Hi, we need a 7-inch long-range FPV quadcopter, sold as a set with its own six-channel 2.4 GHz transmitter. A chain of model-flying shops wants it for pilots who fly far over open country. They buy it ready to fly and mend it themselves, so crash damage at one corner has to be mended at the field with one hex key, with the electronics left in place. Count on about 3,000 sets a year. It's a middle-priced product: cost matters, but not more than how it flies.

The aircraft is the 285 mm class, motor to motor across the diagonal. Pilots bring their own six-cell pack (25.2 V full, XT60 plug, up to 130 x 38 mm) and strap. It must carry 800 g, pack included, and in short bursts pull at least four times its loaded weight. I'd like it to weigh 450 g without the pack. Spares have to fit: 19 mm camera, 30.5 mm square board pattern, 19 mm motor screw circle, 5 mm propeller bore, SMA antenna. The pilot sets the camera by hand anywhere from level to 50 degrees up. They fly in dry weather and land on grass.

The transmitter is held in both hands or hung from a neck strap, and should fit a case pocket 200 mm wide, 210 high and 100 deep. It runs on AA cells, at least ten hours a set. The throttle stays where it's left; the other three stick movements go back to the middle by themselves. One switch must stop the motors, and so must a lost signal. Control has to hold at 500 m in the open.

## Design

**What the flights ask**

Loaded, the aircraft is its own mass plus 800 g. I expect about 1.35 kg, or 13.2 N. Four times that is 53 N, or 13.2 N a rotor. I size motors and arms for 20 N a rotor. Hover needs 3.3 N each.

**Fitting 7-inch discs round a 285 mm frame**

1. *Arms at 40 degrees to the cross axis.* The motors then stand 218 mm apart across and 183 mm fore and aft. The discs are 178 mm, so 5 mm remains between front and rear, and each disc stops 20 mm from the centreline. At 45 degrees it would stop at 12 mm and strike the end standoffs, which reach 14.7 mm. At 35 degrees the front and rear discs would overlap by 14 mm.

2. *Pack on top, above the blades.* A pack underneath would take every landing. Standoffs of 25 mm put the top plate's face 1.1 mm over the blades' highest point and 3 mm over their tips. The grip pad lifts the pack 3 mm more. A 145 x 43 mm pack stays outside the discs altogether.

**A frame that lets go of one arm**

3. *Separate arms clamped between two decks.* A one-piece frame has fewer screws, but one broken arm would mean stripping and unsoldering everything. Here two M3 screws hold each root, and a fork passes round the stack screw, so the arm slides out with the boards in place. One shape serves all corners, turned over for two.

4. *Arms of carbon plate, 11 x 5 mm.* At 20 N and 110 mm from the deck's edge, with an assumed 55 GPa along the arm, the motor rises 20 x 110³ / (3 x 55,000 x 115) = 1.4 mm. Phenolic laminate would give over 7 mm. 7075 would give 1.1 mm but weigh about 13 g more an arm. Our shop doesn't stock carbon, so the arms are bought in ready cut.

5. *Decks of phenolic laminate.* The front and rear plates are 2.5 mm and the top plate is 2 mm. They work as a box on eight standoffs and weigh half as much as aluminium. The rear standoffs are 32.5 mm long, because they start one deck and one arm lower.

6. *Camera between two side plates.* Their tabs sit in the decks. Two M2 screws pinch the case, and it tilts from -37 to 60 degrees.

**Twenty newtons at each corner**

7. *Direct-drive outrunners, 28 x 7 mm stator, 1,300 rpm per volt.* At 21,500 rpm (358 turns a second) and an assumed thrust coefficient of 0.13, lift is 0.13 x 1.2 x 358² x 0.178⁴ = 20 N. With a power coefficient of 0.06 the torque is 0.26 N m. The motor gives 7.35 mN m an ampere: 0.15 N m at 20 A rated, 0.33 at 45 A peak. Hover takes about 0.043 N m.

8. *Flux ring with a 1.3 mm wall.* Half a pole sends 1.11 T x 18.2 mm² = 20 µWb through 13.5 mm² of steel, which is 1.5 T. A 1 mm wall would see 1.9 T and saturate.

9. *Shaft held from below.* It slips through two 685 bearings, and an end screw preloads them through an O-ring. Lift also passes through that O-ring, so how far the rotor rises must be measured.

10. *Moulded three-blade propellers, two of each hand,* clamped by an M3 screw in the shaft's end, which takes the same 2 mm key as the arms. An M5 nut would need an 8 mm spanner too. At 1 N m the screw pulls 1 / (0.2 x 0.003) = 1,700 N; at a friction of 0.15 the peak torque asks for 0.33 / (0.15 x 0.0046) = 480 N. A nylon patch locks its thread.

**Current, leads and radio**

11. *Two boards on soft grommets.* The speed controller lies below and the flight controller above, with 8 mm of air between their faces. The stack screws end 3 mm below the top plate.

12. *Leads tied to structure.* Three 2.2 mm leads run along each arm, each with a 3.5 mm plug, since soldered leads would keep a pilot from changing a motor at the field. One soft sleeve joins the three plugs side by side, since a strap would bear only on the crown of a loose middle one. A hook-and-loop strap holds the sleeve down and opens by hand. The sleeve's holes and the leads are numbered, because two exchanged leads turn the motor backward. Spare motors come with their plugs on. Two ties bind the battery leads and capacitor to a shelf of the front plate, so a pull on the plug ends in the frame and not in solder.

13. *Aerials away from the pack.* The video antenna leans back from a soft holder at the tail, and the receiver's two aerials leave low behind it. The transmitter has two crossed dipoles, so that one still works when the other points at the aircraft.

**Sticks and case**

14. *Drum-and-ball gimbals, 25 degrees each way.* Each sprung axis has a lever on a two-cornered cam. Leaving the centre takes 0.44 to 0.5 N at the tip, nearly alike both ways. The throttle has a steel leaf instead: 17 N x 0.2 x 8 mm = 27 N mm of drag, or 0.6 N at the tip.

15. *Four AA cells.* At 1 V each they still feed the 3.3 V regulator. Two cells would need a step-up converter, and 0.15 A would become about 0.23 A: under nine hours from 2 Ah. Four cells give 13.

16. *All the flying controls sit in the front shell.* The rear shell carries the cells, the handle and the trainer socket. Four screws open the case, and every lead across the seam has a loop that allows 60 mm.

**How it is made**

- Decks and camera plates: routed laminate, with inside corners rounded or relieved for the cutter.
- Arms: carbon plate, routed to our drawing by its supplier.
- Motor bases, bells, rings, shafts, standoffs and stick metalwork: turned from bar or tube. The bases' notches and the bells' windows and combs are then milled, and the shafts' seats ground.
- Case, keys, knobs, gimbals and propellers: injection moulded, since 3,000 sets repay the tools. Most walls are drafted; gimbal pivot holes need side cores.
- Strap eye: die-cast zinc. Switch plates: stamped. Centring springs: coiled wire. Friction leaf: laser-cut spring steel. Fascia and window: laser-cut acrylic. Circuit boards: populated FR4.
- Bought: stators, magnets, bearings, camera, radios, antenna, plugs, lead straps, grip pad, display, switches, potentiometers, screws.

**Order of assembly**

1. Build the motors: bearings and stator into the base, ring, magnets and shaft into the bell, balance, join, end screw.
2. Press the nuts into the front plate; clamp the arms between the decks; fit standoffs and motors.
3. Fit the speed controller and solder its leads; add spacers, harness and flight controller.
4. Fit radios, camera, antenna holder and plug; join the motor plugs; strap and tie the leads; close the top plate and stick the grip pad on it.
5. Test the senses of rotation, then fit the propellers.
6. Build the gimbals. Load the front shell with switches, keys, gimbals and board; close the case.

To change an arm: undo four motor screws and two root screws with one 2 mm key, ease that corner's stack screw half a turn, open the lead strap and slide the arm out. The propeller stays on its motor. To change a motor: open the strap, pull the three plugs apart and undo the four motor screws. To change a propeller: hold the bell and undo the one screw.

**Check against the brief**

- 285 mm class: met; 463 mm over the blade tips.
- 450 g without pack: **missed**. Motors 210 g, arms 70, decks, posts and screws 100, the rest 165, with 22 for the motor plugs and 14 for the grip pad: about 545 g, to be weighed. That is about 95 g over. Will the buyer accept it, or shall lighter motors with less pull be worked out? The model doesn't have them.
- 800 g of load: to be tested; in a full-thrust burst the top plate must not sag the 3 mm to the stack screws.
- Four times loaded weight: about six by calculation (80 N / 13.2 N); to be tested.
- Pack of 130 x 38 mm, XT60, 25.2 V: met; up to 145 x 43 mm clears the discs, the plug is an XT60, and the capacitor is rated 35 V and the bridges 40 V. The pilot's strap goes round the top plate's 38 mm waist. The pack lies over four screw heads 1.65 mm high, which a hard landing could drive into its cells, so a firm 3 mm grip pad, cut out round the heads, holds it 1.35 mm clear of them. The pad is to be drop-tested under a pack.
- Crash damage at one corner, one hex key: provided. The propeller's one screw, the motor's four, the arm's two and the stack screw all take the 2 mm key, and the motor plugs and lead strap open by hand. The propeller screw's grip both ways and a whole repair are to be tested.
- Spares' patterns: met; 19 mm between the camera plates, board holes 30.5 mm square, a 19 mm motor circle, a 5.05 mm propeller bore on a 5 mm shaft, and a 1/4-36 SMA thread.
- Camera from level to 50 degrees: met, to 60.
- Transmitter pocket: met; 175 x 190 x 90 mm over grips, antenna, feet, sticks and handle, in a pocket of 200 x 210 x 100.
- Six channels at 2.4 GHz: the sticks take four, switch A the fifth and another switch or a knob the sixth; that all six reach the receiver is to be tested.
- Neck strap: an eye sits between the sticks; how it hangs is to be tested.
- Ten hours: 13 by calculation; to be tested.
- Throttle stays, the rest centre: provided; feel to be tested.
- Motor stop by switch and on lost signal: provided; to be tested.
- 500 m: to be tested.
- Dry weather, grass: the boards are open and the bearing shields are the only seals. It lands on its screw heads; crash strength to be tested.
- Cost: not costed; parts, tools and assembly must be priced at 3,000 sets a year before release.

Other weak spots: at full throttle the pack gives 4 x 590 W / 25.2 V = 94 A before losses, above the plug's 60 A rating, so bursts must stay short: the flight controller brings them back to 60 A, after seconds to be found by test. But 60 A is 378 W a motor, which before losses asks for 36 A x (378 / 590)^(2/3) = 27 A in each, above the 20 A that motors and motor plugs are rated for. The lasting limit must come down to about 39 A. The speed controller's heat in those bursts needs a test. The aircraft has no fuse; pulling the plug is the isolator. A pack wider than 43 mm relies on the 4 mm gap over blades that bend upward under load.

design.py (build123d, millimetres) builds the pieces and their assembly, and ends with product, the parts list, where each made piece names the folder of its shop programs. Its other words: bodies: what moves as one, the first standing still; joins: how the copies of a body hold; joints: a tree, each at 0 in the pose drawn; stops: copies that meet at the end of a range; followers: pushed along until they touch; springs: their two ends; cables: drawn only; order: each copy with the way it comes from, and how far; show: about six seconds of the product at work; beside: lies by the product; bends: pressed aside as the other moves; carries: the load of its use; yearly: how many are made in a year; spec: the ratings, loads, sizes and flows of such a product; drives: what moves each axis; tools: tool points with their payload; balances: it walks, flies, swims or balances. Part 1 of 4:

FILE: design.py
"""7-inch long-range FPV quadcopter, 285 mm, with its six-channel radio transmitter."""

import math

from build123d import *


DRAFT = 1.0
UP = (Align.CENTER, Align.CENTER, Align.MIN)
DOWN = (Align.CENTER, Align.CENTER, Align.MAX)


def sin(degrees):
    return math.sin(math.radians(degrees))


def cos(degrees):
    return math.cos(math.radians(degrees))


def tan(degrees):
    return math.tan(math.radians(degrees))


def four(x, y):
    return [(x, y), (-x, y), (-x, -y), (x, -y)]


def pairs(*places):
    return [(side * x, y) for x, y in places for side in (-1, 1)]


# ---- Airframe. The nose points along -y. Outlines are corners (x, y, radius); a symmetric one gives its right half.
WHEELBASE, ARM_ANGLE = 285, 40
ARM_W, ARM_T, PLATE_T, TOP_T, SIDE_T = 11, 5, 2.5, 2, 2
M3_HEAD, M3_HOLE, M2_HOLE, CLINCH_HOLE, CLINCH_H, WASHER_T = 1.65, 3.2, 2.2, 4.2, 1.5, 0.5
# The standoffs lift the top plate's face about 1 mm over the blades, so that a pack of any plan lies above them; up to 145 x 43 it also clears their discs
POST_D, POST_SHORT, POST_THREAD, POST_DRILL = 5, 25, 7, 9
POST_LONG = POST_SHORT + PLATE_T + ARM_T
Z_REAR = M3_HEAD
Z_ARM = Z_REAR + PLATE_T
Z_DECK = Z_ARM + ARM_T
Z_BAY = Z_DECK + PLATE_T
Z_TOP = Z_BAY + POST_SHORT
END_POST, MID_POST = (12.25, 103), (15.25, 47.5)
REAR_POSTS = pairs(MID_POST, END_POST)
FRONT_POSTS = [(x, -y) for x, y in REAR_POSTS]
STACK = 30.5  # standard stack pattern
STACK_HOLES = four(STACK / 2, STACK / 2)
ROOT_HOLES = [(23.5, 16), (9, 26)]
ARM_SCREWS = [place for hole in ROOT_HOLES for place in four(*hole)]
MOTOR_PCD, MOTOR_BORE = 19, 11  # standard 19 mm motor face, four M3
ROOT_GAP, FORK_W = 0.1, 3.6
ARM_PAD = [(-27, ARM_W / 2, 30), (-13, 8.5, 10), (-7, 14, 2), (-2.5, 11.5, 3), (2.5, 11.5, 3), (8, 14, 2), (12, 8, 6)]
ARM_NOSE, ARM_WAIST, ARM_FLARE = 20, 23.5, 45
ROOT_WINDOWS = [[(2.6, 10.8, 1.5), (15, 21.5, 1.5), (2.6, 22, 1.5)], [(8.6, 2.6, 1.5), (21.5, 2.6, 1.5), (22.5, 14, 1.5)]]
TOP_HALF = [(5.5, -96, 4), (8.5, -107.5, 3.5), (17, -107.5, 4), (15, -85, 15), (16.7, -78, 5), (15, -71, 15), (15.5, -56, 5), (19.5, -51, 4),
            (19, -32, 3), (21.5, -28, 2), (19, -24, 3), (19, 26, 3), (21.5, 30.5, 2), (19.5, 35, 3), (19.5, 53, 3), (16.5, 57, 3),
            (16.5, 107.5, 4), (9, 107.5, 3.3), (5.5, 97, 4)]
SLIT_W, SLIT_EYE = 2.5, 5
ZIGZAG = [(-8, 36), (7, 23), (-10, 2), (7, -21), (-7, -31)]
TOP_SLITS = [ZIGZAG, [(-8, 82), (9, 68), (-0.5, 55)], [(-1, 67), (-9.5, 57), (2, 43.5)], [(7.5, 10), (7.5, -8)],
             [(-9.5, 23), (-9.5, 13)], [(-9.5, -9), (-9.5, -18)], [(3.5, -76), (6.5, -82), (3.5, -88)], [(-3.5, -76), (-6.5, -82), (-3.5, -88)],
             [(6.5, 90), (6.5, 93)], [(-6.5, 90), (-6.5, 93)]]
TOP_HOLES = [(0, 91.5, 6.5), (0, -66, SLIT_W)]
TOP_OVAL_Y, TOP_OVAL = -48.5, (11, 21)
GRIP_PAD, PAD_CUT = (30, 130, 3), 9
DECK_HALF = [(5, -104, 2), (8, -107.5, 2), (17, -107.5, 4), (17, -84, 3), (15.5, -80, 3), (15.5, -58, 4), (19.5, -54, 3), (19.5, -28, 4),
             (30, -15, 2), (23, 0, 10), (30, 15, 2), (20, 27, 4)]
DECK_WINDOW = [(1.5, -55, 1.5), (10, -41, 1.5), (1.5, -37, 1.5)]
DECK_SLIT_X = 10
DECK_SLITS = [[(x, -59), (x, -72)] for x in (-DECK_SLIT_X, DECK_SLIT_X)]
REAR_HALF = [(12, -31, 3), (29, -17, 3), (22.5, 0, 10), (29, 17, 3), (19, 29, 6), (19, 62, 4), (14.5, 67, 4), (14.5, 85, 4), (17.5, 89, 4),
             (17.5, 107.5, 4.5), (8, 107.5, 3), (5, 101, 3)]
REAR_WINDOWS = [[(-8, 36, 3), (8, 36, 3), (8, 60, 3), (-8, 60, 3)], [(-5, 70, 2), (5, 70, 2), (5, 94, 2), (-5, 94, 2)]]
TIE_W, TIE_T, LEAD_D, SIGNAL_D, LEADS_RISE = 2.5, 1, 2.2, 1.6, 59
MOTOR_PLUG_AT, MOTOR_PLUG_D, MOTOR_PLUG_L, MOTOR_PLUG_PITCH, STRAP_W, STRAP_T = 87.5, 5.2, 25, 5.25, 10, 1.5  # standard 3.5 mm plugs, sleeved

# ---- Camera (standard 19 mm micro case, M2 each side), its side plates, radios and battery plug
CAMERA_W, CAMERA_Y, CAMERA_TILT, CAMERA_RANGE, LENS_D, LENS_FRONT, CAMERA_FRONT = 19, -97, 25, (-37, 60), 14, 12, 3.5
LENS_THREAD, LENS_DEPTH = 12, 2  # standard M12 x 0.5 lens mount
CAMERA_Z = Z_BAY + POST_SHORT / 2
SIDE_FRONT, SIDE_BACK, TAB_Y, TAB_L = -100.3, -74, -89, 5
SIDE_X = (CAMERA_W + SIDE_T) / 2
TAB_BITE, SIDE_NIP = 0.2, 0.04  # the tabs' corners wedge in the slits' round ends, and the decks clamp each shoulder
TAB_SLITS = [[(x, TAB_Y - TAB_L / 2 + TAB_BITE), (x, TAB_Y + TAB_L / 2 - TAB_BITE)] for x in (-SIDE_X, SIDE_X)]
CAMERA_SLIT = [(6, 0), (13, 0)]
VTX_Y, VTX_PITCH, VTX_W, VTX_H = 79, 20, 27, 7  # standard 20 mm pattern
VTX_HOLES = [(x, VTX_Y + y) for x, y in four(VTX_PITCH / 2, VTX_PITCH / 2)]
RX_Y, RX_SIZE, TAPE_T = -68, (14, 20, 4), 1
SMA_Y, SMA_Z, SMA_LEAN, SMA_D, SMA_HOLE, SMA_FLATS, HOLDER_WALL = 114, 22, 45, 6.35, 6.4, 8, 2  # standard SMA, 1/4-36
HOLDER_Z, HOLDER_TOP, SLEEVE_D = 11, 27, 8.4
HOLDER_HALF = [(10.5, END_POST[1] + 2.5, 0), (7.5, 120.5, 0)]
AERIAL_D, AERIAL_L, AERIAL_X, AERIAL_SPLAY, AERIAL_Z = 1.1, 31, 2, 30, 12.5  # the receiver's two quarter-wave aerials, low behind the tail
PLUG_Y, PLUG_Z, PLUG_LEAN, PLUG_PITCH, CUP_D, CUP_L, BATTERY_LEAD_D = 116.5, 45, 55, 7.2, 3.5, 2, 4.3  # standard XT60
SHRINK_L, SHRINK_T = 14, 0.4

# ---- Board stack but for its edges
BOARD_T, GROMMET_H, GROMMET_D, GROMMET_HOLE, SPACER_H = 1.6, 6.6, 6, 4, 3
ESC_W, FC_W = 44, 39
Z_GROMMET = Z_BAY + CLINCH_H
Z_ESC = Z_GROMMET + (GROMMET_H - BOARD_T) / 2
STOREY = GROMMET_H + SPACER_H
Z_FC = Z_ESC + STOREY
PHASE_X, PHASE_Y, SOLDER_H = 20, (10.3, 6.2, 2.1), 1
BATTERY_PAD, BATTERY_PAD_SIZE, POLE_SLOT, POLE_TAB = (5.4, 22.5), (7, 8.4), (2.4, 20), (9.5, 27.3)  # each pole on its own tab, 3.8 apart across a slot
BATTERY_LEAD_Z = Z_ESC + BOARD_T + BATTERY_LEAD_D / 2
CAP_PAD, CAP_LEG, CAP_PITCH, CAP_HOLE, CAP_D, CAP_L, CAP_Y, CRADLE_W = (3.2, 25.5), 0.8, 5, 1, 10, 20, 30, 8
CAP_Z = Z_BAY + math.sqrt(CAP_D ** 2 - CRADLE_W ** 2) / 2
SHELF_X, SHELF_END, SHELF_WAIST, CAP_TIES = 9.5, CAP_Y + CAP_L + 4.5, BATTERY_PAD[0] + BATTERY_LEAD_D / 2, (CAP_Y + 7, CAP_Y + 14)
ESC_SOCKET_Y, FC_SOCKET_Y, USB_X = 3.5 - ESC_W / 2, 3.5 - FC_W / 2, -16.5
FC_PADS = {"camera": (8.8, -17.6), "receiver": (-8.8, -17.6), "video": (8, 17.6)}

# ---- Motor, 2807, 12 slots and 14 poles
BELL_D, RING_BORE, RING_Z, RING_TOP = 33.4, 30.8, 5, 15.4
BASE_D, BASE_T, BASE_NOTCH, NOTCH_R, BASE_ROOT, SHOULDER_D, TUBE_D, TUBE_TOP = 27, 4, 8, 2.5, 8.5, 15, 12.96, 14.5
BEARING_ID, BEARING_OD, BEARING_W, BEARING_SEAT, STEP_BORE = 5, 11, 5, 10.99, 9.5  # 685ZZ
BEARING_Z = (2.5, TUBE_TOP - BEARING_W)
STATOR_D, STATOR_BORE, STATOR_Z, STATOR_H, SLOTS, POLES, AIR_GAP, GLUE = 28, 13, 7, 7, 12, 14, 0.2, 0.02
TOOTH_W, COIL_W, COIL_R, COIL_END, MAGNET_W, COMB_W = 2, 4.3, (8.4, 12.8), 1.7, 5.2, 5.3
SPIGOT_Z, SPIGOT_BORE, BELL_UNDER, BELL_RIM, BELL_EDGE, BELL_SEAT, BELL_HUB = 12.5, 28.8, 16.4, 16.4, 17.6, 19.5, 13
SPOKES, SPOKE_W, WINDOW_R, WINDOW_CORNER = 6, 2, (7.3, 14.2), 1.4
BELL_BORE, SEAT_D, COLLAR_D, JOURNAL_D, SHAFT_Z, SHAFT_TOP, TOP_THREAD, TOP_DRILL, END_THREAD, END_DRILL = 5.5, 5.53, 6.8, 4.99, 1.7, 25, 7.5, 9, 5.5, 7.5

# ---- Propeller, 7 x 4 x 3. Rows: radius, leading edge, width, thickness, height of the middle
PROP_R, PROP_PITCH, BLADES, STEEPEST, CAMBER, EDGE_T = 88.9, 102, 3, 26, 0.03, 0.35
HUB_D, HUB_H, HUB_BORE = 13.5, 7, 5.05  # standard 5 mm propeller shaft
PROP_WASHER = (9, 0.8)  # the shaft ends low enough for hubs 6 to 8 high
BLADE = [(4.5, 3.6, 7.2, 3.2, 3.5), (15, 7, 12.5, 2.7, 4.1), (26, 9.6, 15.6, 2.2, 4.7), (38, 11.5, 17, 1.9, 4.8), (50, 11.8, 16.3, 1.6, 4.9),
         (62, 10.8, 14.2, 1.4, 5.1), (73, 8.8, 11.2, 1.2, 5.5), (82, 5.8, 7.8, 1, 5.9), (PROP_R, 2, 4, 0.8, 6.2)]
SHARES = [0, 0.15, 0.35, 0.55, 0.7, 0.82, 0.92, 0.98, 1]  # stations along a blade's chord
# name, side in x, side in y, sense seen from above, angle of the first blade
ROTORS = [("rear left", -1, 1, -1, 7), ("rear right", 1, 1, 1, 175), ("front left", -1, -1, 1, -10), ("front right", 1, -1, -1, 184)]

# ---- Transmitter, in its own frame: x across, y up the face, z out of the face
WALL, SEAM, BACK, BEVEL_W, BEVEL_H, BACK_BEVEL, LIP_H, LIP_T = 2.2, -18, -38, 4, 5, 7, 1.5, 1  # depths
CASE_TOP, SLOPE_Y, SLOPE = 157, 122, 12
CASE_HALF = [(74.5, 0, 3), (87, 12.5, 3), (87, 129, 3), (77, 147, 3), (36, 152, 2), (28.5, CASE_TOP, 2)]
BROW_HALF, BROW_H = [(28, 114, 2), (36, 121, 2), (36, 150, 2), (28, 156.2, 2)], 1.2
SURROUND_HALF, FASCIA_Z, FASCIA_T = [(57.5, 1, 2), (68, 11, 2), (68, 58.5, 2), (44.5, 58.5, 2), (40.5, 63.5, 2)], 1, 1
FASCIA_HALF = [(55, 5, 1), (63.7, 13, 1), (63.7, 55.3, 1), (44, 55.3, 1), (40, 59.8, 1)]
PANEL_HALF, PANEL_H = [(6.4, 74.7, 0), (16, 71.5, 0), (20, 65, 0), (33.5, 65, 0), (37, 70, 0), (26, 82, 0), (17.6, 78.7, 0), (13, 82.7, 0), (13, 95.5, 0),
                       (15, 102.7, 0), (26, 105.5, 0), (27, 108, 0), (23, 112.4, 0), (15, 112.4, 0), (13.5, 110.7, 0)], 0.7
GRIP, GRIP_H, GRIP_SEAM = [(74, 23.5, 2), (77, 21.5, 2), (90, 18.5, 0), (90, 99.5, 0), (84.5, 99.5, 0), (83, 85, 20), (74, 72, 3)], 0.5, 0.5
FOOT_X, FOOT_W, FOOT_H, FOOT_FRONT, FOOT_BACK, FOOT_DRAFT = 56, 10, 1.6, -3, -35, 0.6
GIMBAL_X, GIMBAL_Y, GIMBAL_HOLE, RING_H = 54, 96, 52.4, 2.4
LCD_Y, LCD_WINDOW, LCD_SIZE, LCD_GAP, LCD_FOAM = 30.8, (70, 35.5), (76, 41), 1, (74, 3, 1.5)
KEY_W, KEY_H, KEY_SLANT, KEY_TOP, KEY_TRAVEL, PLAY, CUT_PLAY = 8, 4.2, 2.6, 3.4, 0.8, 0.2, 0.35
LEFT_KEYS, RIGHT_KEYS = [(-56, 48.5), (-56, 37.5)], [(52, 48.5), (52, 37.5)]
BIND, BIND_D, BIND_WELL = (-51.7, 14.2), 6.4, 14
SLIDER, SLIDER_SIZE, SLIDER_TRAVEL, SLIDER_STEM, SLIDER_WING, SLIDE_KNOB = (51.4, 16.3), (9.4, 16.8), 4, 5.8, 1.3, 3
SLIDE_SWITCH, SLIDER_SEAT = (SLIDER[0], SLIDER[1] + SLIDER_TRAVEL / 2), FASCIA_Z - 1.4
TRIMS = [(-18.6, 92.7, 90), (18.6, 92.7, 90), (-GIMBAL_X, 62.8, 0), (GIMBAL_X, 62.8, 0)]
TRIM_ARROW, SLIDER_RIBS, SLIDER_RIB_PITCH = (7.3, 2, 2.4), 8, 1.3
TRIM_W, TRIM_FIN, TRIM_BAR, TRIM_SWING, TRIM_PITCH, TRIM_PIVOT_D, CHEEK_T = 4.2, 9, 17, 7, 13, 3, 1.4
TOGGLES = [(-68.5, 135), (-49, 137.5), (49, 137.5), (68.5, 135)]
TOGGLE_THROW, TOGGLE_PIVOT, TOGGLE_BUSH, TOGGLE_HOLE, SWITCH_PLATE_T, SWITCH_PLATE_HOLE = 13, 2.5, 5.8, 6.5, 0.5, 6.2  # standard 6 mm bush
SWITCH_PLATE = [(37, 146.3, 1), (37, 127, 1), (40.5, 127, 2), (54, 132.5, 30), (73, 124.5, 1), (78, 131.5, 1), (72, 142.4, 1)]
KNOBS, KNOB_D, KNOB_H, KNOB_FLUTES = pairs((17, 145.5)), 13.4, 10.5, 24
POT_HOLE, POT_SHAFT, POT_TEETH, POT_TOOTH = 7.6, 6, 18, 0.3  # standard M7 bush and split 6 mm shaft with 18 teeth
BEZEL_HALF, BEZEL_T = [(23.5, 120, 1), (30.5, 126, 1), (30.5, 148.5, 1), (27, 153.5, 1)], 1.2
CHEVRONS = [(7, 148, 144.5), (8, 151.2, 149)]
BADGE_HALF = [(16.5, 126, 1), (19, 128, 1), (19, 132.3, 1), (16.5, 134.3, 1)]
EYE_Y, EYE_SIZE, EYE_PITCH, EYE_HOLE, EYE_Z = 92.7, (10.4, 29.5), 12, 3.4, 4.4
NECK, NECK_BORE, STUB_TOP = (11, 6.4), (7.6, 3.8), 188.7
HANDLE_TOP, HANDLE_BACK, HANDLE_WALL, HANDLE_SCREWS = 183, -64.5, 1.8, pairs((54, 134))
HANDLE_HALF = [(7, 175, 0), (18, 172, 0), (42.5, 174.5, 0), (47, 152, 0), (47, 127, 2), (61, 127, 2), (61, 151, 0), (51.5, 174.5, 0), (47.5, HANDLE_TOP, 0)]
HANDLE_CAP = [(42.5, 174, 0), (52.3, 174, 0), (48, HANDLE_TOP + 0.2, 0), (42.5, HANDLE_TOP + 0.2, 0)]
HANDLE_COLLAR, HANDLE_STEP = [(46.4, 149, 0), (61.6, 149, 0), (61.6, 151.2, 0), (60, 155, 0), (45.8, 155, 0)], 0.8
HANDLE_SIDE = [(125, BACK), (148, BACK), (HANDLE_TOP + 1, -57), (HANDLE_TOP + 1, HANDLE_BACK), (177, HANDLE_BACK), (146, -48), (125, -48)]
# Inside the case
BOSS_D, PILOT, SMALL_HOLE, CASE_BOSS_D, CASE_PILOT, CASE_HOLE, WELL_D = 5, 1.7, 2.4, 6.4, 2.3, 3.2, 7
CASE_SCREWS = pairs((76, 22), (30, 133))
MAIN_Z, TACT_BODY, TACT_H = -10.2, 3.5, 5
MAIN_HALF = [(58, 6, 2), (65, 13, 2), (65, 67, 2), (23.5, 67, 2), (23.5, 114, 2)]
MAIN_SCREWS = pairs((41.5, 27), (41.5, 56), (10, 93))
STICK_SOCKETS, SWITCH_SOCKETS, CELL_SOCKET, TRAINER_SOCKET, RADIO = pairs((54, 56)), pairs((13, 109)), (42, 42), (0, 100), (0, 78)
TRIM_Z = MAIN_Z + TRIM_PIVOT_D / 2 + 0.1
TRAINER_Y, TRAINER_D, TRAINER_EARS, TRAINER_SEAT, TRAINER_EAR_T = 100, 11, 21, 7.5, 1.5
RADIO_SIZE, BUZZER, SOUND_HOLE, SOUND_PCD = (13, 20, 2.5), (-52, 40), 1.6, 7
DIPOLE, STUB_DRAFT, STUB_FOOT = (4, 26, 0.8), 0.7, CASE_TOP - 5
CROSS_DIPOLE_Y = 145
CELL_D, CELL_L, CELL_PITCH, BAY_W, BAY_Y, BAY_TOP, BAY_FLOOR, BAY_WALL = 14.3, 50.3, 14.6, 57, 10, 75.5, -21.6, 2  # standard AA cells
CELL_Y = [BAY_Y + CELL_PITCH * (k + 0.5) for k in range(4)]
CELL_Z = BAY_FLOOR - CELL_D / 2
DOOR_T, LEDGE, TONGUE_X, TONGUE_W, LATCH_W, LATCH_ROOM, BARB, BARB_SLOPE = 1.6, 1, 14, 7, 10, 6.5, 0.8, 10
CONTACT_T, CONTACT_NUB, CONTACT_TAB = 0.4, 1, (1.2, 3.2)
CONTACT_X = BAY_W / 2 - 0.3

# ---- Gimbal, about its pivot
STICK_SWING, DISH_Z, DISH_T, DISH_SIZE, DISH_WINDOW = 25, 15, 1.6, (54, 55), (36, 25.8)
PIVOT_Z = -WALL - DISH_Z
CUPS, CUP_H = four(22.5, 23), 5
DRUM_R, DRUM_T, DRUM_L, END_T, EAVE_Z, DRUM_OPENING = 18, 1.6, 35, 2, 6, (21.8, 17.4)
SHOULDER_Y = (DISH_Z - DISH_T - EAVE_Z * cos(STICK_SWING)) / sin(STICK_SWING)
DISH_RIM, TICK_W, TICK_DEPTH, SCALE_X, DRUM_TICKS, BALL_TICKS = (24.6, 25.9, 1), 0.4, 0.25, 13.5, range(-30, 31, 10), (4.4, 5.4, 6.4)
CHEEK_X, CRADLE_Y, BEARER_T, END_PLAY, GIMBAL_DRAFT = 21.3, 9, 2.5, 0.25, 0.6
AXLE_D, AXLE_FLAT, BUSH_D, EAR, EAR_PAD, EAR_T, PAD_W, PRESS, LEAD_IN = 3, 1, 5, 8.5, 2, 2, 5.2, 0.03, 0.3
# The cam's corners lie level with its axle, so that they hardly slide, and the one nearer the lever's pivot is nearer the axle, so that both ways
# feel alike: 0.45 N at the stick's tip to leave the centre, 1 N at full throw
CAM_CORNERS, CAM_Z, CAM_ROUND, CAM_HUB_R, CAM_HEEL, CAM_BACK = (-4, 8.3), 0.5, 0.3, 2.6, 2, 6.4
LEVER_PIVOT, LEVER_T, LEVER_PLAY, LEVER_BOSS_R, LEVER_BACK, LEVER_SWING, KEEPER = (-13, -2), 3.2, 0.2, 2.2, -6.6, 10.5, (1.5, 12.6)
ANCHOR, PIN_D, PIN_L, ANCHOR_NECK, HOOK_Z, HOOK_NECK, HOOK_LIP = (12.5, 4.5), 2, 6, 0.8, -10.3, (1.2, 1.5), 0.5
# The spring's crossed loops hang in the anchor's neck and under the lever's: 1.9 N at the centre, 4.7 N at full throw
SPRING_D, SPRING_WIRE, SPRING_COILS, SPRING_FREE = 3.2, 0.4, 18, 12.8
SPRING_Z = HOOK_Z - SPRING_WIRE / 2
SPRING_L = ANCHOR[1] + PIN_D / 4 + SPRING_WIRE / 2 - SPRING_Z
BRAKE_R, BRAKE_W, LEAF_SET, LEAF_X, LEAF_PITCH, LEAF_SIZE = 8, 11, 0.4, 21.5, 30, (6, 36, 0.4)
BALL_R, BALL_Z, BALL_TOP, LEG, STICK_D, STICK_NECK, STICK_TOP, STICK_GRIP = 8, 12, 19.6, (8, 3.6, -3), 4, 27, 40, 8
STICK_PITCH, STICK_THREAD = 0.7, STICK_TOP - STICK_NECK + 1  # standard M4
SLEEVE_H, TIP_H, TIP_D, CROWN_TEETH, CROWN_H, CROWN_BORE = 7, 8.5, 8.6, 8, 1.2, 5

TX_X, TX_Y, REST = -6, -396, 35
HEEL_Y = (SEAM - FOOT_BACK) * tan(FOOT_DRAFT) - FOOT_H


# ---------------------------------------------------------------- shared features

def both_sides(half):
    """A whole outline from its right half."""
    return half + [(-x, y, r) for x, y, r in reversed(half)]


def oblong(w, h, r=0.0, x=0.0, y=0.0):
    return [(x + dx, y + dy, r) for dx, dy in four(w / 2, h / 2)]


def outline(corners, inset=0.0, z=0.0):
    """The face inside the rounded corners, drawn in by inset, at height z."""
    if sum(a[0] * b[1] - b[0] * a[1] for a, b in zip(corners, corners[1:] + corners[:1])) < 0:
        corners = corners[::-1]
    points, ends, edges = [Vector(x, y, z) for x, y, _ in corners], [], []
    for k, (*_, r) in enumerate(corners):
        come, go = (points[k] - points[k - 1]).normalized(), (points[(k + 1) % len(points)] - points[k]).normalized()
        turn = math.atan2(come.cross(go).Z, come.dot(go))
        corner = points[k] + Vector(0, 0, 1).cross(come + go) * (inset / (1 + come.dot(go)))
        reach = r and max(r - inset * math.copysign(1, turn), 0.3 * r) * abs(math.tan(turn / 2))
        ends.append((corner - come * reach, come, corner + go * reach))
    for (start, come, end), following in zip(ends, ends[1:] + ends[:1]):
        if (end - start).length > 1e-6:
            edges.append(Edge.make_tangent_arc(start, come, end))
        edges.append(Edge.make_line(end, following[0]))
    return Face(Wire(edges))


def stepped(corners, *levels):
    """A solid through levels (z, inset) of one outline: drafted walls, bevels and steps."""
    return Solid.make_loft([outline(corners, inset, z).outer_wire() for z, inset in levels], ruled=True)


def drafted(corners, z0, z1, draft=DRAFT, inset=0.0):
    """A wall or pad that has its size at z0 and narrows toward z1."""
    return stepped(corners, (z0, inset), (z1, inset + abs(z1 - z0) * tan(draft)))


def turned(profile):
    """A profile of (radius, z), revolved about z."""
    return Solid.revolve(Face(Wire.make_polygon([(r, 0, z) for r, z in profile])), 360, Axis.Z)


def post(d, z0, z1, draft=DRAFT):
    """A round boss or core pin that has its size at z0 and narrows toward z1."""
    return turned([(0, z0), (d / 2, z0), (d / 2 - abs(z1 - z0) * tan(draft), z1), (0, z1)])


def across(profile, x0, x1):
    """A side profile of (y, z), extruded from x0 to x1."""
    return Solid.extrude(Face(Wire.make_polygon([(x0, y, z) for y, z in profile])), (x1 - x0, 0, 0))


def wire_form(d, points, radius):
    """Round wire along straight runs with bends of that radius."""
    with BuildPart() as wire:
        with BuildLine() as path:
            FilletPolyline(*points, radius=radius)
        with BuildSketch(Plane(points[0], z_dir=Vector(points[1]) - Vector(points[0]))):
            Circle(d / 2)
        sweep(path=path.wire())
    return wire.part


def slits(runs, width=SLIT_W):
    """Routed slits along runs of points."""
    with BuildSketch() as cuts:
        for run in runs:
            for a, b in zip(run, run[1:]):
                SlotCenterPoint((Vector(a) + Vector(b)) / 2, b, width)
    return cuts.sketch


def flatted(d, flat):
    """A D section with its flat toward +y, flat from the axis."""
    with BuildSketch() as section:
        Circle(d / 2)
        with Locations((0, flat)):
            Rectangle(d, d, align=(Align.CENTER, Align.MIN), mode=Mode.SUBTRACT)
    return section.sketch


def fluted(d, depth, count):
    """The corners of a round outline with straight flutes."""
    return [((d / 2 - depth * (k % 2)) * cos(k * 180 / count), (d / 2 - depth * (k % 2)) * sin(k * 180 / count), 0) for k in range(2 * count)]


def on_arm(along, aside=0.0, r=0.0):
    """A corner of the rear right arm, from its distance along the arm and aside of it."""
    return (along * cos(ARM_ANGLE) - aside * sin(ARM_ANGLE), along * sin(ARM_ANGLE) + aside * cos(ARM_ANGLE), r)


def on_slope(corners):
    """Corners on the transmitter's face, as they lie in the plane of its sloping top."""
    return [(x, (y - SLOPE_Y) / cos(SLOPE), *rest) for x, y, *rest in corners]


SLOPED = Location((0, SLOPE_Y, 0), (-SLOPE, 0, 0))
SMA = Location((0, SMA_Y, SMA_Z), (-SMA_LEAN, 0, 0))
AERIALS = [Location((side * AERIAL_X, HOLDER_HALF[1][1] - HOLDER_WALL / 2, AERIAL_Z + AERIAL_D / 2), (0, 0, -side * AERIAL_SPLAY)) for side in (-1, 1)]
MOTOR_AT = on_arm(WHEELBASE / 2)[:2]
MOTOR_SCREWS = four(MOTOR_PCD / 2 * cos(45), MOTOR_PCD / 2 * sin(45))
MOTOR_HOLES = [on_arm(WHEELBASE / 2 + s, t)[:2] for s, t in MOTOR_SCREWS]


# ---------------------------------------------------------------- airframe

def make_arm():
    """All four are alike; two are turned over. The root is forked round the stack screw, so that two screws free an arm."""
    pad = [on_arm(WHEELBASE / 2 + s, -t, r) for s, t, r in ARM_PAD] + [on_arm(WHEELBASE / 2 + ARM_NOSE, 0, 2)]
    pad += [on_arm(WHEELBASE / 2 + s, t, r) for s, t, r in reversed(ARM_PAD)]
    end, aside = (STACK * (cos(ARM_ANGLE) + sin(ARM_ANGLE)) + FORK_W) / 2, STACK / 2 * (cos(ARM_ANGLE) - sin(ARM_ANGLE))
    left, right = aside + FORK_W / 2, aside - FORK_W / 2
    fork = [on_arm(6, left, 1), on_arm(end, left, 1.7), on_arm(end, right, 1.7), on_arm(6, right, 1)]
    root = [on_arm(45, ARM_W / 2, ARM_FLARE), (8, 31.5, 3), (ROOT_GAP, 23, 2), (ROOT_GAP, 9.5, 1), *fork, (8, ROOT_GAP, 1), (ARM_WAIST, ROOT_GAP, 1),
            on_arm(35, -ARM_W / 2, ARM_FLARE)]
    with BuildPart() as arm:
        with BuildSketch():
            add(outline(root + pad))
            with Locations(*ROOT_HOLES, *MOTOR_HOLES):
                Circle(M3_HOLE / 2, mode=Mode.SUBTRACT)
            with Locations(MOTOR_AT):
                Circle(MOTOR_BORE / 2, mode=Mode.SUBTRACT)
            add([outline(window) for window in ROOT_WINDOWS], mode=Mode.SUBTRACT)
        extrude(amount=ARM_T)
    return arm.part


def make_top_plate():
    with BuildPart() as plate:
        with BuildSketch():
            add(outline(both_sides(TOP_HALF)))
            add([slits(TOP_SLITS), slits(TAB_SLITS, SIDE_T)], mode=Mode.SUBTRACT)
            with Locations(*ZIGZAG):
                Circle(SLIT_EYE / 2, mode=Mode.SUBTRACT)
            for x, y, d in TOP_HOLES:
                with Locations((x, y)):
                    Circle(d / 2, mode=Mode.SUBTRACT)
            with Locations((0, TOP_OVAL_Y)):
                RectangleRounded(*TOP_OVAL, 4.5, mode=Mode.SUBTRACT)
            with Locations(*FRONT_POSTS, *REAR_POSTS):
                Circle(M3_HOLE / 2, mode=Mode.SUBTRACT)
        extrude(amount=TOP_T)
    return plate.part


def make_grip_pad():
    """Lies under the pack and holds it clear of four screw heads."""
    with BuildPart() as pad:
        with BuildSketch():
            RectangleRounded(*GRIP_PAD[:2], 2)
            with Locations(*four(*MID_POST)):
                Circle(PAD_CUT / 2, mode=Mode.SUBTRACT)
        extrude(amount=GRIP_PAD[2])
    return pad.part


def make_front_plate():
    """Lies over the arm roots and carries the press nuts, the stack and the camera. Aft, a shelf cradles the capacitor; its waist keeps the ties."""
    fore, aft = CAP_TIES[0] - 1.5 * TIE_W, CAP_TIES[1] + TIE_W
    shelf = [(SHELF_WAIST, fore, 2), (SHELF_WAIST, aft, 2), (SHELF_X, aft + 2, 2), (SHELF_X, SHELF_END, 3)]
    with BuildPart() as plate:
        with BuildSketch():
            add(outline(both_sides(DECK_HALF + shelf)))
            with Locations((0, CAP_Y + CAP_L / 2)):
                RectangleRounded(CRADLE_W, CAP_L + 1.4, 1.2, mode=Mode.SUBTRACT)
            for side in (-1, 1):
                add(outline([(side * x, y, r) for x, y, r in DECK_WINDOW]), mode=Mode.SUBTRACT)
            add([slits(DECK_SLITS), slits(TAB_SLITS, SIDE_T)], mode=Mode.SUBTRACT)
            with Locations(*FRONT_POSTS):
                Circle(M3_HOLE / 2, mode=Mode.SUBTRACT)
            with Locations(*ARM_SCREWS, *STACK_HOLES):
                Circle(CLINCH_HOLE / 2, mode=Mode.SUBTRACT)
        extrude(amount=PLATE_T)
    return plate.part


def make_rear_plate():
    """Lies under the arm roots and runs back to the tail."""
    with BuildPart() as plate:
        with BuildSketch():
            add(outline(both_sides(REAR_HALF)))
            for window in REAR_WINDOWS:
                add(outline(window), mode=Mode.SUBTRACT)
            with Locations(*REAR_POSTS, *ARM_SCREWS, *STACK_HOLES):
                Circle(M3_HOLE / 2, mode=Mode.SUBTRACT)
            with Locations(*VTX_HOLES):
                Circle(M2_HOLE / 2, mode=Mode.SUBTRACT)
        extrude(amount=PLATE_T)
    return plate.part


def make_camera_plate():
    """Drawn flat: x runs aft from the camera's pivot, y is up."""
    front, back, tab, high = SIDE_FRONT - CAMERA_Y, SIDE_BACK - CAMERA_Y, TAB_Y - CAMERA_Y, POST_SHORT / 2 + SIDE_NIP
    edge = [(front, high, 1), (tab - TAB_L / 2, high, 0), (tab - TAB_L / 2, high + TOP_T - 0.1, 0.5), (tab + TAB_L / 2, high + TOP_T - 0.1, 0.5),
            (tab + TAB_L / 2, high, 0), (back, high, 1)]
    with BuildPart() as plate:
        with BuildSketch():
            add(outline(edge + [(back - 4, 0, 8)] + [(x, -y, r) for x, y, r in reversed(edge)]))
            with Locations(*[(tab + x, y) for x, y in four(TAB_L / 2 + 1.1, high)]):  # cutter reliefs at the tabs
                Circle(1.1, mode=Mode.SUBTRACT)
            Circle(M2_HOLE / 2, mode=Mode.SUBTRACT)
            add(slits([CAMERA_SLIT]), mode=Mode.SUBTRACT)
        extrude(amount=SIDE_T)
    return plate.part


def standoff(length):
    with BuildPart() as pillar:
        Cylinder(POST_D / 2, length, align=UP)
        chamfer(pillar.edges().filter_by(GeomType.CIRCLE), 0.2)
        for end in (Location(), Location((0, 0, length), (180, 0, 0))):
            with Locations(end):
                add(tapped_hole(3, 2.5, POST_THREAD, POST_DRILL), mode=Mode.SUBTRACT)
    return pillar.part


def tapped_hole(d, drill, thread, depth):
    return turned([(0, 0), (d / 2, 0), (d / 2, thread), (drill / 2, thread), (drill / 2, depth), (0, depth + drill / 2 / tan(59))])


def make_short_standoff():
    return standoff(POST_SHORT)


def make_long_standoff():
    return standoff(POST_LONG)


def holder_roof(drop=0.0):
    """All that lies under the antenna holder's sloping face, lowered by drop."""
    z = SMA_Z - drop / cos(SMA_LEAN)
    return across([(SMA_Y - 20, z + 20), (SMA_Y + 20, z - 20), (SMA_Y - 20, z - 20)], -20, 20)


def holder_room(wall=HOLDER_WALL):
    (x0, y0, _), (x1, y1, _) = HOLDER_HALF
    return drafted(both_sides([(x0 - wall + 0.5, y0 - 2.5, 0), (x1 - wall, y1 - wall, 0)]), HOLDER_Z - 1, HOLDER_TOP + 6) & holder_roof(wall)


def sma_hole(reach):
    """Square to the sloping face, from just inside it."""
    return SMA * Solid.make_cylinder(SMA_HOLE / 2, HOLDER_WALL + reach, Plane.XY.offset(-HOLDER_WALL))


def make_antenna_holder():
    """A soft hood on the two tail standoffs, with the SMA socket in its sloping face and the receiver's aerials clipped into its skirt."""
    with BuildPart() as holder:
        add(drafted(both_sides(HOLDER_HALF), HOLDER_Z, HOLDER_TOP))
        add(holder_roof(), mode=Mode.INTERSECT)
        add(holder_room(), mode=Mode.SUBTRACT)
        with Locations(*pairs((SMA_FLATS / 2 + HOLDER_WALL, SMA_Y - HOLDER_WALL))):  # jaws on two flats of the socket's flange keep it from turning
            add(drafted(oblong(2 * HOLDER_WALL, 2 * HOLDER_WALL), SMA_Z - HOLDER_WALL / 2, HOLDER_Z + 4, 0.6))
        with Locations(*pairs(END_POST)):
            add(post(SLEEVE_D, HOLDER_Z, HOLDER_TOP))
            add(post(POST_D - 0.04, HOLDER_Z, HOLDER_TOP, 0.6), mode=Mode.SUBTRACT)
        add(sma_hole(1), mode=Mode.SUBTRACT)
        with Locations(*AERIALS):
            Box(AERIAL_D, 6, 4, align=DOWN, mode=Mode.SUBTRACT)
    return holder.part


# ---------------------------------------------------------------- motor and propeller

def make_motor_base():
    """Cross-shaped foot with the bearing tube; the leads leave by one notch."""
    low, high, seat = BEARING_Z[0] + BEARING_W, BEARING_Z[1], BEARING_SEAT / 2
    with BuildPart() as base:
        add(turned([(seat + 0.3, 0), (BASE_D / 2 - 0.3, 0), (BASE_D / 2, 0.3), (BASE_D / 2, BASE_T - 1), (BASE_D / 2 - 1, BASE_T), (SHOULDER_D / 2, BASE_T),
                    (SHOULDER_D / 2, STATOR_Z), (TUBE_D / 2, STATOR_Z), (TUBE_D / 2, TUBE_TOP - 0.3), (TUBE_D / 2 - 0.3, TUBE_TOP), (seat + 0.3, TUBE_TOP),
                    (seat, TUBE_TOP - 0.3), (seat, high), (STEP_BORE / 2, high), (STEP_BORE / 2, low), (seat, low), (seat, 0.3)]))
        with BuildSketch():
            with PolarLocations(BASE_ROOT + BASE_D / 2, 4):
                RectangleRounded(BASE_D, BASE_NOTCH, NOTCH_R)
            with PolarLocations(MOTOR_PCD / 2, 4, 45):
                Circle(1.5)
        extrude(amount=BASE_T, mode=Mode.SUBTRACT)
    return base.part


def bell_window():
    with BuildSketch() as window:
        Circle(WINDOW_R[1])
        Circle(WINDOW_R[0], mode=Mode.SUBTRACT)
        half = 180 / SPOKES
        apex = SPOKE_W / 2 / sin(half)
        Polygon((apex, 0), (apex + BELL_D, -BELL_D * tan(half)), (apex + BELL_D, BELL_D * tan(half)), align=None, mode=Mode.INTERSECT)
        fillet(window.vertices(), WINDOW_CORNER)
    return window.sketch


def make_bell():
    """The spigot ends in a comb that spaces the magnets and stops them endwise. The finished rotor is balanced with putty between them."""
    spigot = RING_BORE / 2 - GLUE
    with BuildPart() as bell:
        add(turned([(BELL_BORE / 2, BELL_UNDER), (SPIGOT_BORE / 2, BELL_UNDER), (SPIGOT_BORE / 2, SPIGOT_Z), (spigot - 0.3, SPIGOT_Z), (spigot, SPIGOT_Z + 0.3),
                    (spigot, RING_TOP), (BELL_D / 2, RING_TOP), (BELL_D / 2, BELL_RIM), (BELL_D / 2 - 1.2, BELL_EDGE), (BELL_HUB / 2, BELL_SEAT - 0.5),
                    (BELL_HUB / 2, BELL_SEAT), (BELL_BORE / 2, BELL_SEAT)]))
        with BuildSketch():
            with PolarLocations(0, SPOKES):
                add(bell_window())
        extrude(amount=BELL_SEAT, mode=Mode.SUBTRACT)
        with PolarLocations(spigot, POLES):
            Box(4, COMB_W, STATOR_Z + STATOR_H, align=UP, mode=Mode.SUBTRACT)
    return bell.part


def make_flux_ring():
    """Carries the flux from magnet to magnet, with a wall thick enough not to saturate."""
    with BuildPart() as ring:
        with BuildSketch(Plane.XY.offset(RING_Z)):
            Circle(BELL_D / 2)
            Circle(RING_BORE / 2, mode=Mode.SUBTRACT)
        extrude(amount=RING_TOP - RING_Z)
        chamfer(ring.edges().filter_by(GeomType.CIRCLE).group_by(Axis.Z)[0].sort_by(SortBy.RADIUS)[-1], 0.3)
    return ring.part


def shaft_profile(stock=0.0):
    """Outside of the shaft from its lower end, with grinding stock on journal and seat."""
    journal, seat = JOURNAL_D / 2 + stock, SEAT_D / 2 + stock
    return [(journal - 0.3, SHAFT_Z), (journal, SHAFT_Z + 0.3), (journal, TUBE_TOP), (COLLAR_D / 2, TUBE_TOP), (COLLAR_D / 2, BELL_UNDER), (seat, BELL_UNDER),
            (seat, BELL_SEAT - 0.5), (2.5, BELL_SEAT - 0.2), (2.5, SHAFT_TOP - 0.5), (2, SHAFT_TOP)]


def make_motor_shaft():
    """A screw in its top clamps propeller and bell against the collar. The journal slips through the bearings, which the end screw preloads by its O-ring."""
    with BuildPart() as shaft:
        add(turned([(0, SHAFT_Z), *shaft_profile(), (0, SHAFT_TOP)]))
        with Locations((0, 0, SHAFT_Z)):
            add(tapped_hole(3, 2.5, END_THREAD, END_DRILL), mode=Mode.SUBTRACT)
        with Locations(Location((0, 0, SHAFT_TOP), (180, 0, 0))):
            add(tapped_hole(3, 2.5, TOP_THREAD, TOP_DRILL), mode=Mode.SUBTRACT)
    return shaft.part


def make_stator_core():
    with BuildPart() as core:
        with BuildSketch(Plane.XY.offset(STATOR_Z)):
            Circle(STATOR_D / 2)
            Circle(STATOR_D / 2 - 0.8, mode=Mode.SUBTRACT)
            with PolarLocations(STATOR_D / 2, SLOTS, 180 / SLOTS):
                Rectangle(3, 1.5, mode=Mode.SUBTRACT)
            with PolarLocations(0, SLOTS):
                Rectangle(STATOR_D / 2 - 0.4, TOOTH_W, align=(Align.MIN, Align.CENTER))
            Circle(COIL_R[0] - 0.3)
            Circle(STATOR_BORE / 2, mode=Mode.SUBTRACT)
        extrude(amount=STATOR_H)
    return core.part


def make_winding():
    """Twelve coils, linked underneath by the crossovers."""
    with BuildPart() as coil:
        with BuildSketch(Plane.YZ.offset(COIL_R[0])):
            with Locations((0, STATOR_Z + STATOR_H / 2)):
                RectangleRounded(COIL_W, STATOR_H + 2 * COIL_END, 1.8)
                Rectangle(TOOTH_W, STATOR_H, mode=Mode.SUBTRACT)
        extrude(amount=COIL_R[1] - COIL_R[0])
    with BuildPart() as winding:
        with PolarLocations(0, SLOTS):
            add(coil.part)
        add(turned([(9, STATOR_Z - 1.2), (10, STATOR_Z - 1.2), (10, STATOR_Z - 0.4), (9, STATOR_Z - 0.4)]))
    return winding.part


def make_magnet():
    with BuildPart() as magnet:
        with BuildSketch(Plane.XY.offset(STATOR_Z)):
            Circle(RING_BORE / 2 - GLUE)
            Circle(STATOR_D / 2 + AIR_GAP, mode=Mode.SUBTRACT)
            Rectangle(BELL_D, MAGNET_W, align=(Align.MIN, Align.CENTER), mode=Mode.INTERSECT)
        extrude(amount=STATOR_H)
    return magnet.part


def blade_line(row, sense, share, side):
    """A point of a blade section: share 0 at the trailing edge, 1 at the leading; side 1 the back, -1 the face, 0 midway.
    The thickness runs as in the four-digit NACA sections, from a round nose to a thin trailing edge."""
    r, lead, width, thick, middle = row
    rise, aft = width * min(PROP_PITCH / (2 * math.pi * r), tan(STEEPEST)), 1 - share
    fullness = 2.969 * math.sqrt(aft) - 1.26 * aft - 3.516 * aft ** 2 + 2.843 * aft ** 3 - 1.036 * aft ** 4
    z = middle + rise * (share - 0.5) + CAMBER * width * 4 * share * aft + side * ((thick - 0.3 * EDGE_T) * fullness + EDGE_T * aft) / 2
    return Vector(r, sense * (lead - width * aft), z)


def blade_section(row, sense):
    back, face = ([blade_line(row, sense, share, side) for share in SHARES] for side in (1, -1))
    steps = [1 - math.sqrt(1 - share) for share in SHARES]
    flanks = [Edge.make_spline(points, [(points[1] - points[0]) / steps[1], Vector(0, 0, -side * 1.5 * row[3])], parameters=steps, scale=False)
              for points, side in ((back, 1), (face, -1))]
    return Face(Wire([*flanks, Edge.make_line(face[0], back[0])]))


def propeller_blade(sense):
    with BuildPart() as blade:
        loft([blade_section(row, sense) for row in BLADE])
    return blade.part


def propeller(sense):
    with BuildPart() as prop:
        add(post(HUB_D, 0, HUB_H))
        with PolarLocations(0, BLADES):
            add(propeller_blade(sense))
        Cylinder(HUB_BORE / 2, HUB_H, align=UP, mode=Mode.SUBTRACT)
        with PolarLocations(4.6, BLADES, 180 / BLADES):  # core-outs under the hub
            add(drafted(oblong(1.6, 3.6, 0.7), 0, HUB_H - 2.5), mode=Mode.SUBTRACT)
    return prop.part


def make_anticlockwise_propeller():
    return propeller(1)


def make_clockwise_propeller():
    return propeller(-1)


# ---------------------------------------------------------------- aircraft boards and bought units

def stack_board(shape):
    with BuildSketch() as board:
        add(shape)
        with Locations(*STACK_HOLES):
            Circle(GROMMET_HOLE / 2, mode=Mode.SUBTRACT)
    return board.sketch


def make_speed_controller():
    (slot_w, slot_y), (tab_x, tab_y), edge = POLE_SLOT, POLE_TAB, ESC_W / 2
    half = [(edge, -edge, 3), (edge, edge, 3), (tab_x, edge, 1), (tab_x, tab_y, 0.5), (slot_w / 2, tab_y, 0.5), (slot_w / 2, slot_y, 1)]
    with BuildPart() as board:
        extrude(stack_board(outline(both_sides(half))), BOARD_T)
        with Locations(*pairs(CAP_PAD)):
            Cylinder(CAP_HOLE / 2, BOARD_T, align=UP, mode=Mode.SUBTRACT)
    return board.part


def make_flight_controller():
    with BuildPart() as board:
        extrude(stack_board(outline(oblong(FC_W, FC_W, 3))), BOARD_T)
    return board.part


def make_grommet():
    low, high = (GROMMET_H - BOARD_T) / 2, (GROMMET_H + BOARD_T) / 2
    with BuildPart() as grommet:
        add(turned([(1.5, 0), (GROMMET_D / 2 - 0.5, 0), (GROMMET_D / 2, 0.5), (GROMMET_D / 2, low), (GROMMET_HOLE / 2, low), (GROMMET_HOLE / 2, high),
                    (GROMMET_D / 2, high), (GROMMET_D / 2, GROMMET_H - 0.5), (GROMMET_D / 2 - 0.5, GROMMET_H), (1.5, GROMMET_H)]))
    return grommet.part


def make_capacitor():
    """Lies in the deck's cradle, aft of the speed controller; its short legs are bent up into the battery pads."""
    (x, y), leg = CAP_PAD, CAP_PITCH / 2
    legs = [wire_form(CAP_LEG, [(s * leg, CAP_Y + 1, CAP_Z), (s * leg, CAP_Y - 1.5, CAP_Z), (s * x, y, CAP_Z), (s * x, y, Z_ESC + BOARD_T)], 0.6) for s in (-1, 1)]
    with BuildPart() as capacitor:
        with Locations(Location((0, CAP_Y, CAP_Z), (-90, 0, 0))):
            Cylinder(CAP_D / 2, CAP_L, align=UP)
        fillet(capacitor.edges().filter_by(GeomType.CIRCLE), 0.6)
        add(legs)
    return capacitor.part


def make_harness_socket():
    """JST SH, eight ways, with its plug; the mouth faces -y."""
    with BuildPart() as socket:
        Box(10, 4.25, 2.9, align=UP)
        with Locations((0, -2.6, 0.3)):
            Box(9, 1.5, 2.4, align=UP)
    return socket.part


def make_usb_socket():
    """USB-C; the mouth faces -x."""
    with BuildPart() as socket:
        with BuildSketch(Plane.YZ.offset(-3.7)):
            with Locations((0, 1.6)):
                RectangleRounded(8.9, 3.2, 1.3)
        extrude(amount=7.3)
        with BuildSketch(Plane.YZ.offset(-3.7)):
            with Locations((0, 1.6)):
                RectangleRounded(8.3, 2.6, 1.1)
                Rectangle(6.7, 0.7, mode=Mode.SUBTRACT)
        extrude(amount=6.2, mode=Mode.SUBTRACT)
    return socket.part


def make_camera():
    """About its pivot, looking along -y."""
    with BuildPart() as case:
        add(across([(-CAMERA_FRONT, -9.2), (3, -9.2), (8, -5.5), (8, 5.5), (3, 9.2), (-CAMERA_FRONT, 9.2)], -CAMERA_W / 2, CAMERA_W / 2))
        with BuildSketch(Plane.XZ):
            RectangleRounded(CAMERA_W, CAMERA_W, 5)
        extrude(amount=CAMERA_W, both=True, mode=Mode.INTERSECT)
        for side in (-1, 1):
            with Locations(Location((side * CAMERA_W / 2, 0, 0), (0, -90 * side, 0))):
                Cylinder(1, 4, align=UP, mode=Mode.SUBTRACT)
        with Locations(Location((0, -CAMERA_FRONT, 0), (-90, 0, 0))):
            Cylinder(LENS_THREAD / 2, LENS_DEPTH + 0.3, align=UP, mode=Mode.SUBTRACT)
    return case.part


def make_lens():
    length = LENS_FRONT - CAMERA_FRONT
    with BuildPart() as lens:
        add(turned([(0, -LENS_DEPTH), (LENS_THREAD / 2, -LENS_DEPTH), (LENS_THREAD / 2, 2.5), (LENS_D / 2, 2.5), (LENS_D / 2, length - 0.6), (LENS_D / 2 - 0.6, length),
                    (4.5, length), (3.5, length - 1), (2, length - 0.5), (0, length - 0.3)]))
    return lens.part


def make_video_transmitter():
    with BuildPart() as unit:
        with BuildSketch():
            RectangleRounded(VTX_W, VTX_W, 3)
        extrude(amount=VTX_H)
        with Locations((0, 0, VTX_H)):
            with GridLocations(3, 0, 6, 1):  # cooling fins
                Box(1.5, VTX_W - 4, 1.2, align=DOWN, mode=Mode.SUBTRACT)
        with GridLocations(VTX_PITCH, VTX_PITCH, 2, 2):
            Cylinder(1, 4.5, align=UP, mode=Mode.SUBTRACT)
    return unit.part

def make_receiver():
    with BuildPart() as unit:
        Box(*RX_SIZE, align=UP)
        fillet(unit.edges().filter_by(Axis.Y), 1.2)
    return unit.part


def make_foam_tape():
    with BuildPart() as tape:
        Box(RX_SIZE[0] - 2, RX_SIZE[1] - 2, TAPE_T, align=UP)
    return tape.part


def make_sma_socket():
    """From the holder's outer face."""
    with BuildPart() as socket:
        with BuildSketch(Plane.XY.offset(-HOLDER_WALL)):
            RegularPolygon(SMA_FLATS / 2, 6, major_radius=False, rotation=30)
        extrude(amount=-2)
        add(turned([(0, -7), (1.6, -7), (1.6, -3), (SMA_D / 2, -3), (SMA_D / 2, 9), (0, 9)]))
    return socket.part


def make_antenna_plug():
    with BuildPart() as plug:
        with BuildSketch(Plane.XY.offset(4.5)):
            RegularPolygon(4, 6, major_radius=False)
        extrude(amount=6)
        add(turned([(0, 10), (3.6, 10), (3.6, 12), (2.6, 13), (2.6, 16), (0, 16)]))
        Cylinder(SMA_D / 2, 9, align=UP, mode=Mode.SUBTRACT)
    return plug.part


def make_antenna():
    with BuildPart() as antenna:
        add(turned([(0, 16), (2.6, 16), (2.6, 22), (1.9, 24), (1.9, 58), (3, 61.5), (5.5, 62), (6.5, 63.5), (6.5, 74.5), (5.3, 76), (0, 76)]))
    return antenna.part


def make_battery_plug():
    """XT60, from its solder cups. As the standard has it, the square end (-x, red lead) is plus and the bevelled end minus."""
    section = [(-7.9, -4.1, 0.5), (-7.9, 4.1, 0.5), (5.4, 4.1, 0.5), (7.9, 1.6, 0.5), (7.9, -1.6, 0.5), (5.4, -4.1, 0.5)]
    with BuildPart() as plug:
        extrude(outline(section), 16, dir=(0, 0, 1))
        extrude(outline(section, 0.8, 8), 8, dir=(0, 0, 1), mode=Mode.SUBTRACT)
        with BuildSketch(Plane.XY.offset(-CUP_L)):
            with GridLocations(PLUG_PITCH, 0, 2, 1):
                Circle(CUP_D / 2)
        extrude(amount=CUP_L + 15)
    return plug.part


def make_shrink_sleeve():
    """From the plug's housing, over a solder cup and on to the lead's insulation."""
    inside = [(CUP_D / 2 + GLUE, 0), (CUP_D / 2 + GLUE, 0.6 - CUP_L), (BATTERY_LEAD_D / 2 + GLUE, -CUP_L), (BATTERY_LEAD_D / 2 + GLUE, -SHRINK_L)]
    with BuildPart() as sleeve:
        add(turned(inside + [(r + SHRINK_T, z) for r, z in reversed(inside)]))
    return sleeve.part


def cable_tie(half, head):
    """Drawn tight round a bundle that runs along x."""
    bundle = outline(both_sides(half))
    with BuildPart() as tie:
        with BuildSketch(Plane.YZ):
            add(bundle)
            offset(amount=TIE_T)
            with Locations(head):
                RectangleRounded(4, 4.5, 0.6)
            add(bundle, mode=Mode.SUBTRACT)
        extrude(amount=TIE_W / 2, both=True)
        with BuildSketch(Plane.YZ):
            with Locations(head):
                RectangleRounded(4, 4.5, 0.6)
        extrude(amount=2.3, both=True)
    return tie.part


def make_motor_plug():
    """A motor's three plugs and sockets, joined side by side by their soft sleeve, about the middle."""
    with BuildPart() as plug:
        with GridLocations(0, MOTOR_PLUG_PITCH, 1, 3):
            Cylinder(MOTOR_PLUG_D / 2, MOTOR_PLUG_L)
        Box(2, 2 * MOTOR_PLUG_PITCH, MOTOR_PLUG_L)
    return plug.part


def make_lead_strap():
    """Round the arm and its three motor plugs, from the arm's underside."""
    side, top = MOTOR_PLUG_PITCH + MOTOR_PLUG_D / 2 + 0.05, ARM_T + MOTOR_PLUG_D + 0.05
    bundle = outline(both_sides([(ARM_W / 2, 0, 0), (side, ARM_T + 0.6, 0), (side, top, MOTOR_PLUG_D / 2)]))
    with BuildPart() as strap:
        with BuildSketch(Plane.YZ):
            add(bundle)
            offset(amount=STRAP_T)
            add(bundle, mode=Mode.SUBTRACT)
        extrude(amount=STRAP_W / 2, both=True)
    return strap.part


def make_receiver_tie():
    """Through the deck's slits, round the receiver and the camera's lead, from the deck's underside."""
    web, top = DECK_SLIT_X - SLIT_W / 2, PLATE_T + TAPE_T + RX_SIZE[2]
    return cable_tie([(web, 0, 0), (web, PLATE_T, 0), (RX_SIZE[0] / 2 - 0.4, top, 0), (SIGNAL_D / 2, top + SIGNAL_D + 0.1, 0)], (0, -2.7))


def make_capacitor_tie():
    """Round the deck's shelf, the capacitor and both battery leads, from the shelf's underside: a pull on the plug ends in the frame."""
    top = BATTERY_LEAD_Z + BATTERY_LEAD_D / 2 - Z_DECK
    return cable_tie([(SHELF_WAIST, 0, 0), (SHELF_WAIST, top, BATTERY_LEAD_D / 2)], (SHELF_WAIST + 2.4, top / 2))


# ---------------------------------------------------------------- standard parts

def screw(d, length, head_d, head_h, socket=0.0, point=False):
    """Round-headed screw with a hexagon socket or a cross recess."""
    tip = [(0.1 * d, -length), (d / 2, -length + 0.8 * d)] if point else [(0.38 * d, -length), (d / 2, -length + 0.12 * d)]
    rim, crown = (0.15 * head_h, 0.22 * head_d) if socket else (0.45 * head_h, 0.3 * head_d)
    with BuildPart() as part:
        with BuildSketch(Plane.XZ):
            with BuildLine():
                Polyline((crown, head_h), (0, head_h), (0, -length), *tip, (d / 2, 0), (head_d / 2, 0), (head_d / 2, rim))
                RadiusArc((head_d / 2, rim), (crown, head_h), -head_d / 2)
            make_face()
        revolve(axis=Axis.Z)
        with BuildSketch(Plane.XY.offset(head_h)):
            if socket:
                RegularPolygon(socket / 2, 6, major_radius=False)
            else:
                with PolarLocations(0, 2, 0, 180):
                    Rectangle(0.5 * head_d, 0.12 * head_d)
        extrude(amount=-0.6 * head_h, mode=Mode.SUBTRACT)
    return part.part


def make_button_screw(length):
    return screw(3, length, 5.7, M3_HEAD, socket=2)


def make_pan_screw(length):
    return screw(2, length, 4, 1.6)


def make_tapping_screw(d, length):
    return screw(d, length, 1.9 * d, 0.83 * d, point=True)


def make_nut(d, flats, high):
    with BuildPart() as nut:
        with BuildSketch():
            RegularPolygon(flats / 2, 6, major_radius=False)
        extrude(amount=high)
        bevel = 0.06 * flats
        add(turned([(d / 2, 0), (flats / 2, 0), (0.6 * flats, bevel), (0.6 * flats, high - bevel), (flats / 2, high), (d / 2, high)]), mode=Mode.INTERSECT)
    return nut.part


def make_lock_nut():
    with BuildPart() as nut:
        add(make_nut(3, 5.5, 2.4))
        add(turned([(1.5, 2.4), (2.6, 2.4), (2.2, 4), (1.5, 4)]))
    return nut.part


def make_ring(bore, outside, high):
    """Washers and bearing rings."""
    with BuildPart() as ring:
        Cylinder(outside / 2, high, align=UP)
        Cylinder(bore / 2, high, align=UP, mode=Mode.SUBTRACT)
    return ring.part


def make_ring_nut():
    """A toggle's round dress nut, with two slots for a pin spanner."""
    with BuildPart() as nut:
        add(turned([(3, 0), (4.6, 0), (4.6, 1.4), (4, 2), (3, 2)]))
        with Locations(*[(x, y, 2) for x, y in pairs((4.6, 0))]):
            Box(2, 1.2, 1, align=DOWN, mode=Mode.SUBTRACT)
    return nut.part


def make_press_nut():
    with BuildPart() as nut:
        add(turned([(1.5, -0.9), (CLINCH_HOLE / 2, -0.9), (CLINCH_HOLE / 2, 0), (3.15, 0), (3.15, CLINCH_H), (1.5, CLINCH_H)]))
    return nut.part


def make_o_ring():
    with BuildPart() as ring:
        Torus(3, 0.5)
    return ring.part


# ---------------------------------------------------------------- transmitter case

def under_slope(height):
    """All that lies under the sloping top, raised by height."""
    return SLOPED * Solid.make_box(300, 400, 80, Plane((-150, -200, height - 80)))


def front_skin(wall=0.0):
    """The front shell's bevelled body with its sloping top; with wall, the room inside it."""
    case, lean, flat = both_sides(CASE_HALF), (-SEAM - BEVEL_H) * tan(DRAFT), BEVEL_W + 0.45 * wall
    with BuildPart() as skin:
        add(stepped(case, (SEAM - (wall > 0), wall), (-BEVEL_H - 0.4 * wall, wall + lean), (-wall, flat + lean)))
        add(SLOPED * stepped(on_slope(case), (-wall - 50, flat + lean - 50 * BEVEL_W / BEVEL_H), (-wall, flat + lean + 0.1)), mode=Mode.INTERSECT)
    return skin.part


def front_body(wall=0.0):
    """The skin with the brow for the knobs and the display's surround."""
    with BuildPart() as body:
        add(front_skin(wall))
        add(drafted(both_sides(BROW_HALF), -14, 4, 6, wall) & under_slope(BROW_H - wall))
        top = FASCIA_Z - wall if wall else FASCIA_Z + FASCIA_T
        add(stepped(both_sides(SURROUND_HALF), (-6, wall), (top - 1, wall + 0.5), (top, wall + 1.5)))
    return body.part


def neck_notch(toward):
    """The half of the antenna stub's hole that lies in one shell."""
    return drafted(oblong(NECK[0] + 2 * PLAY, 8, 0, 0, CASE_TOP - 2), SEAM, SEAM + toward * (NECK[1] / 2 + 0.1))
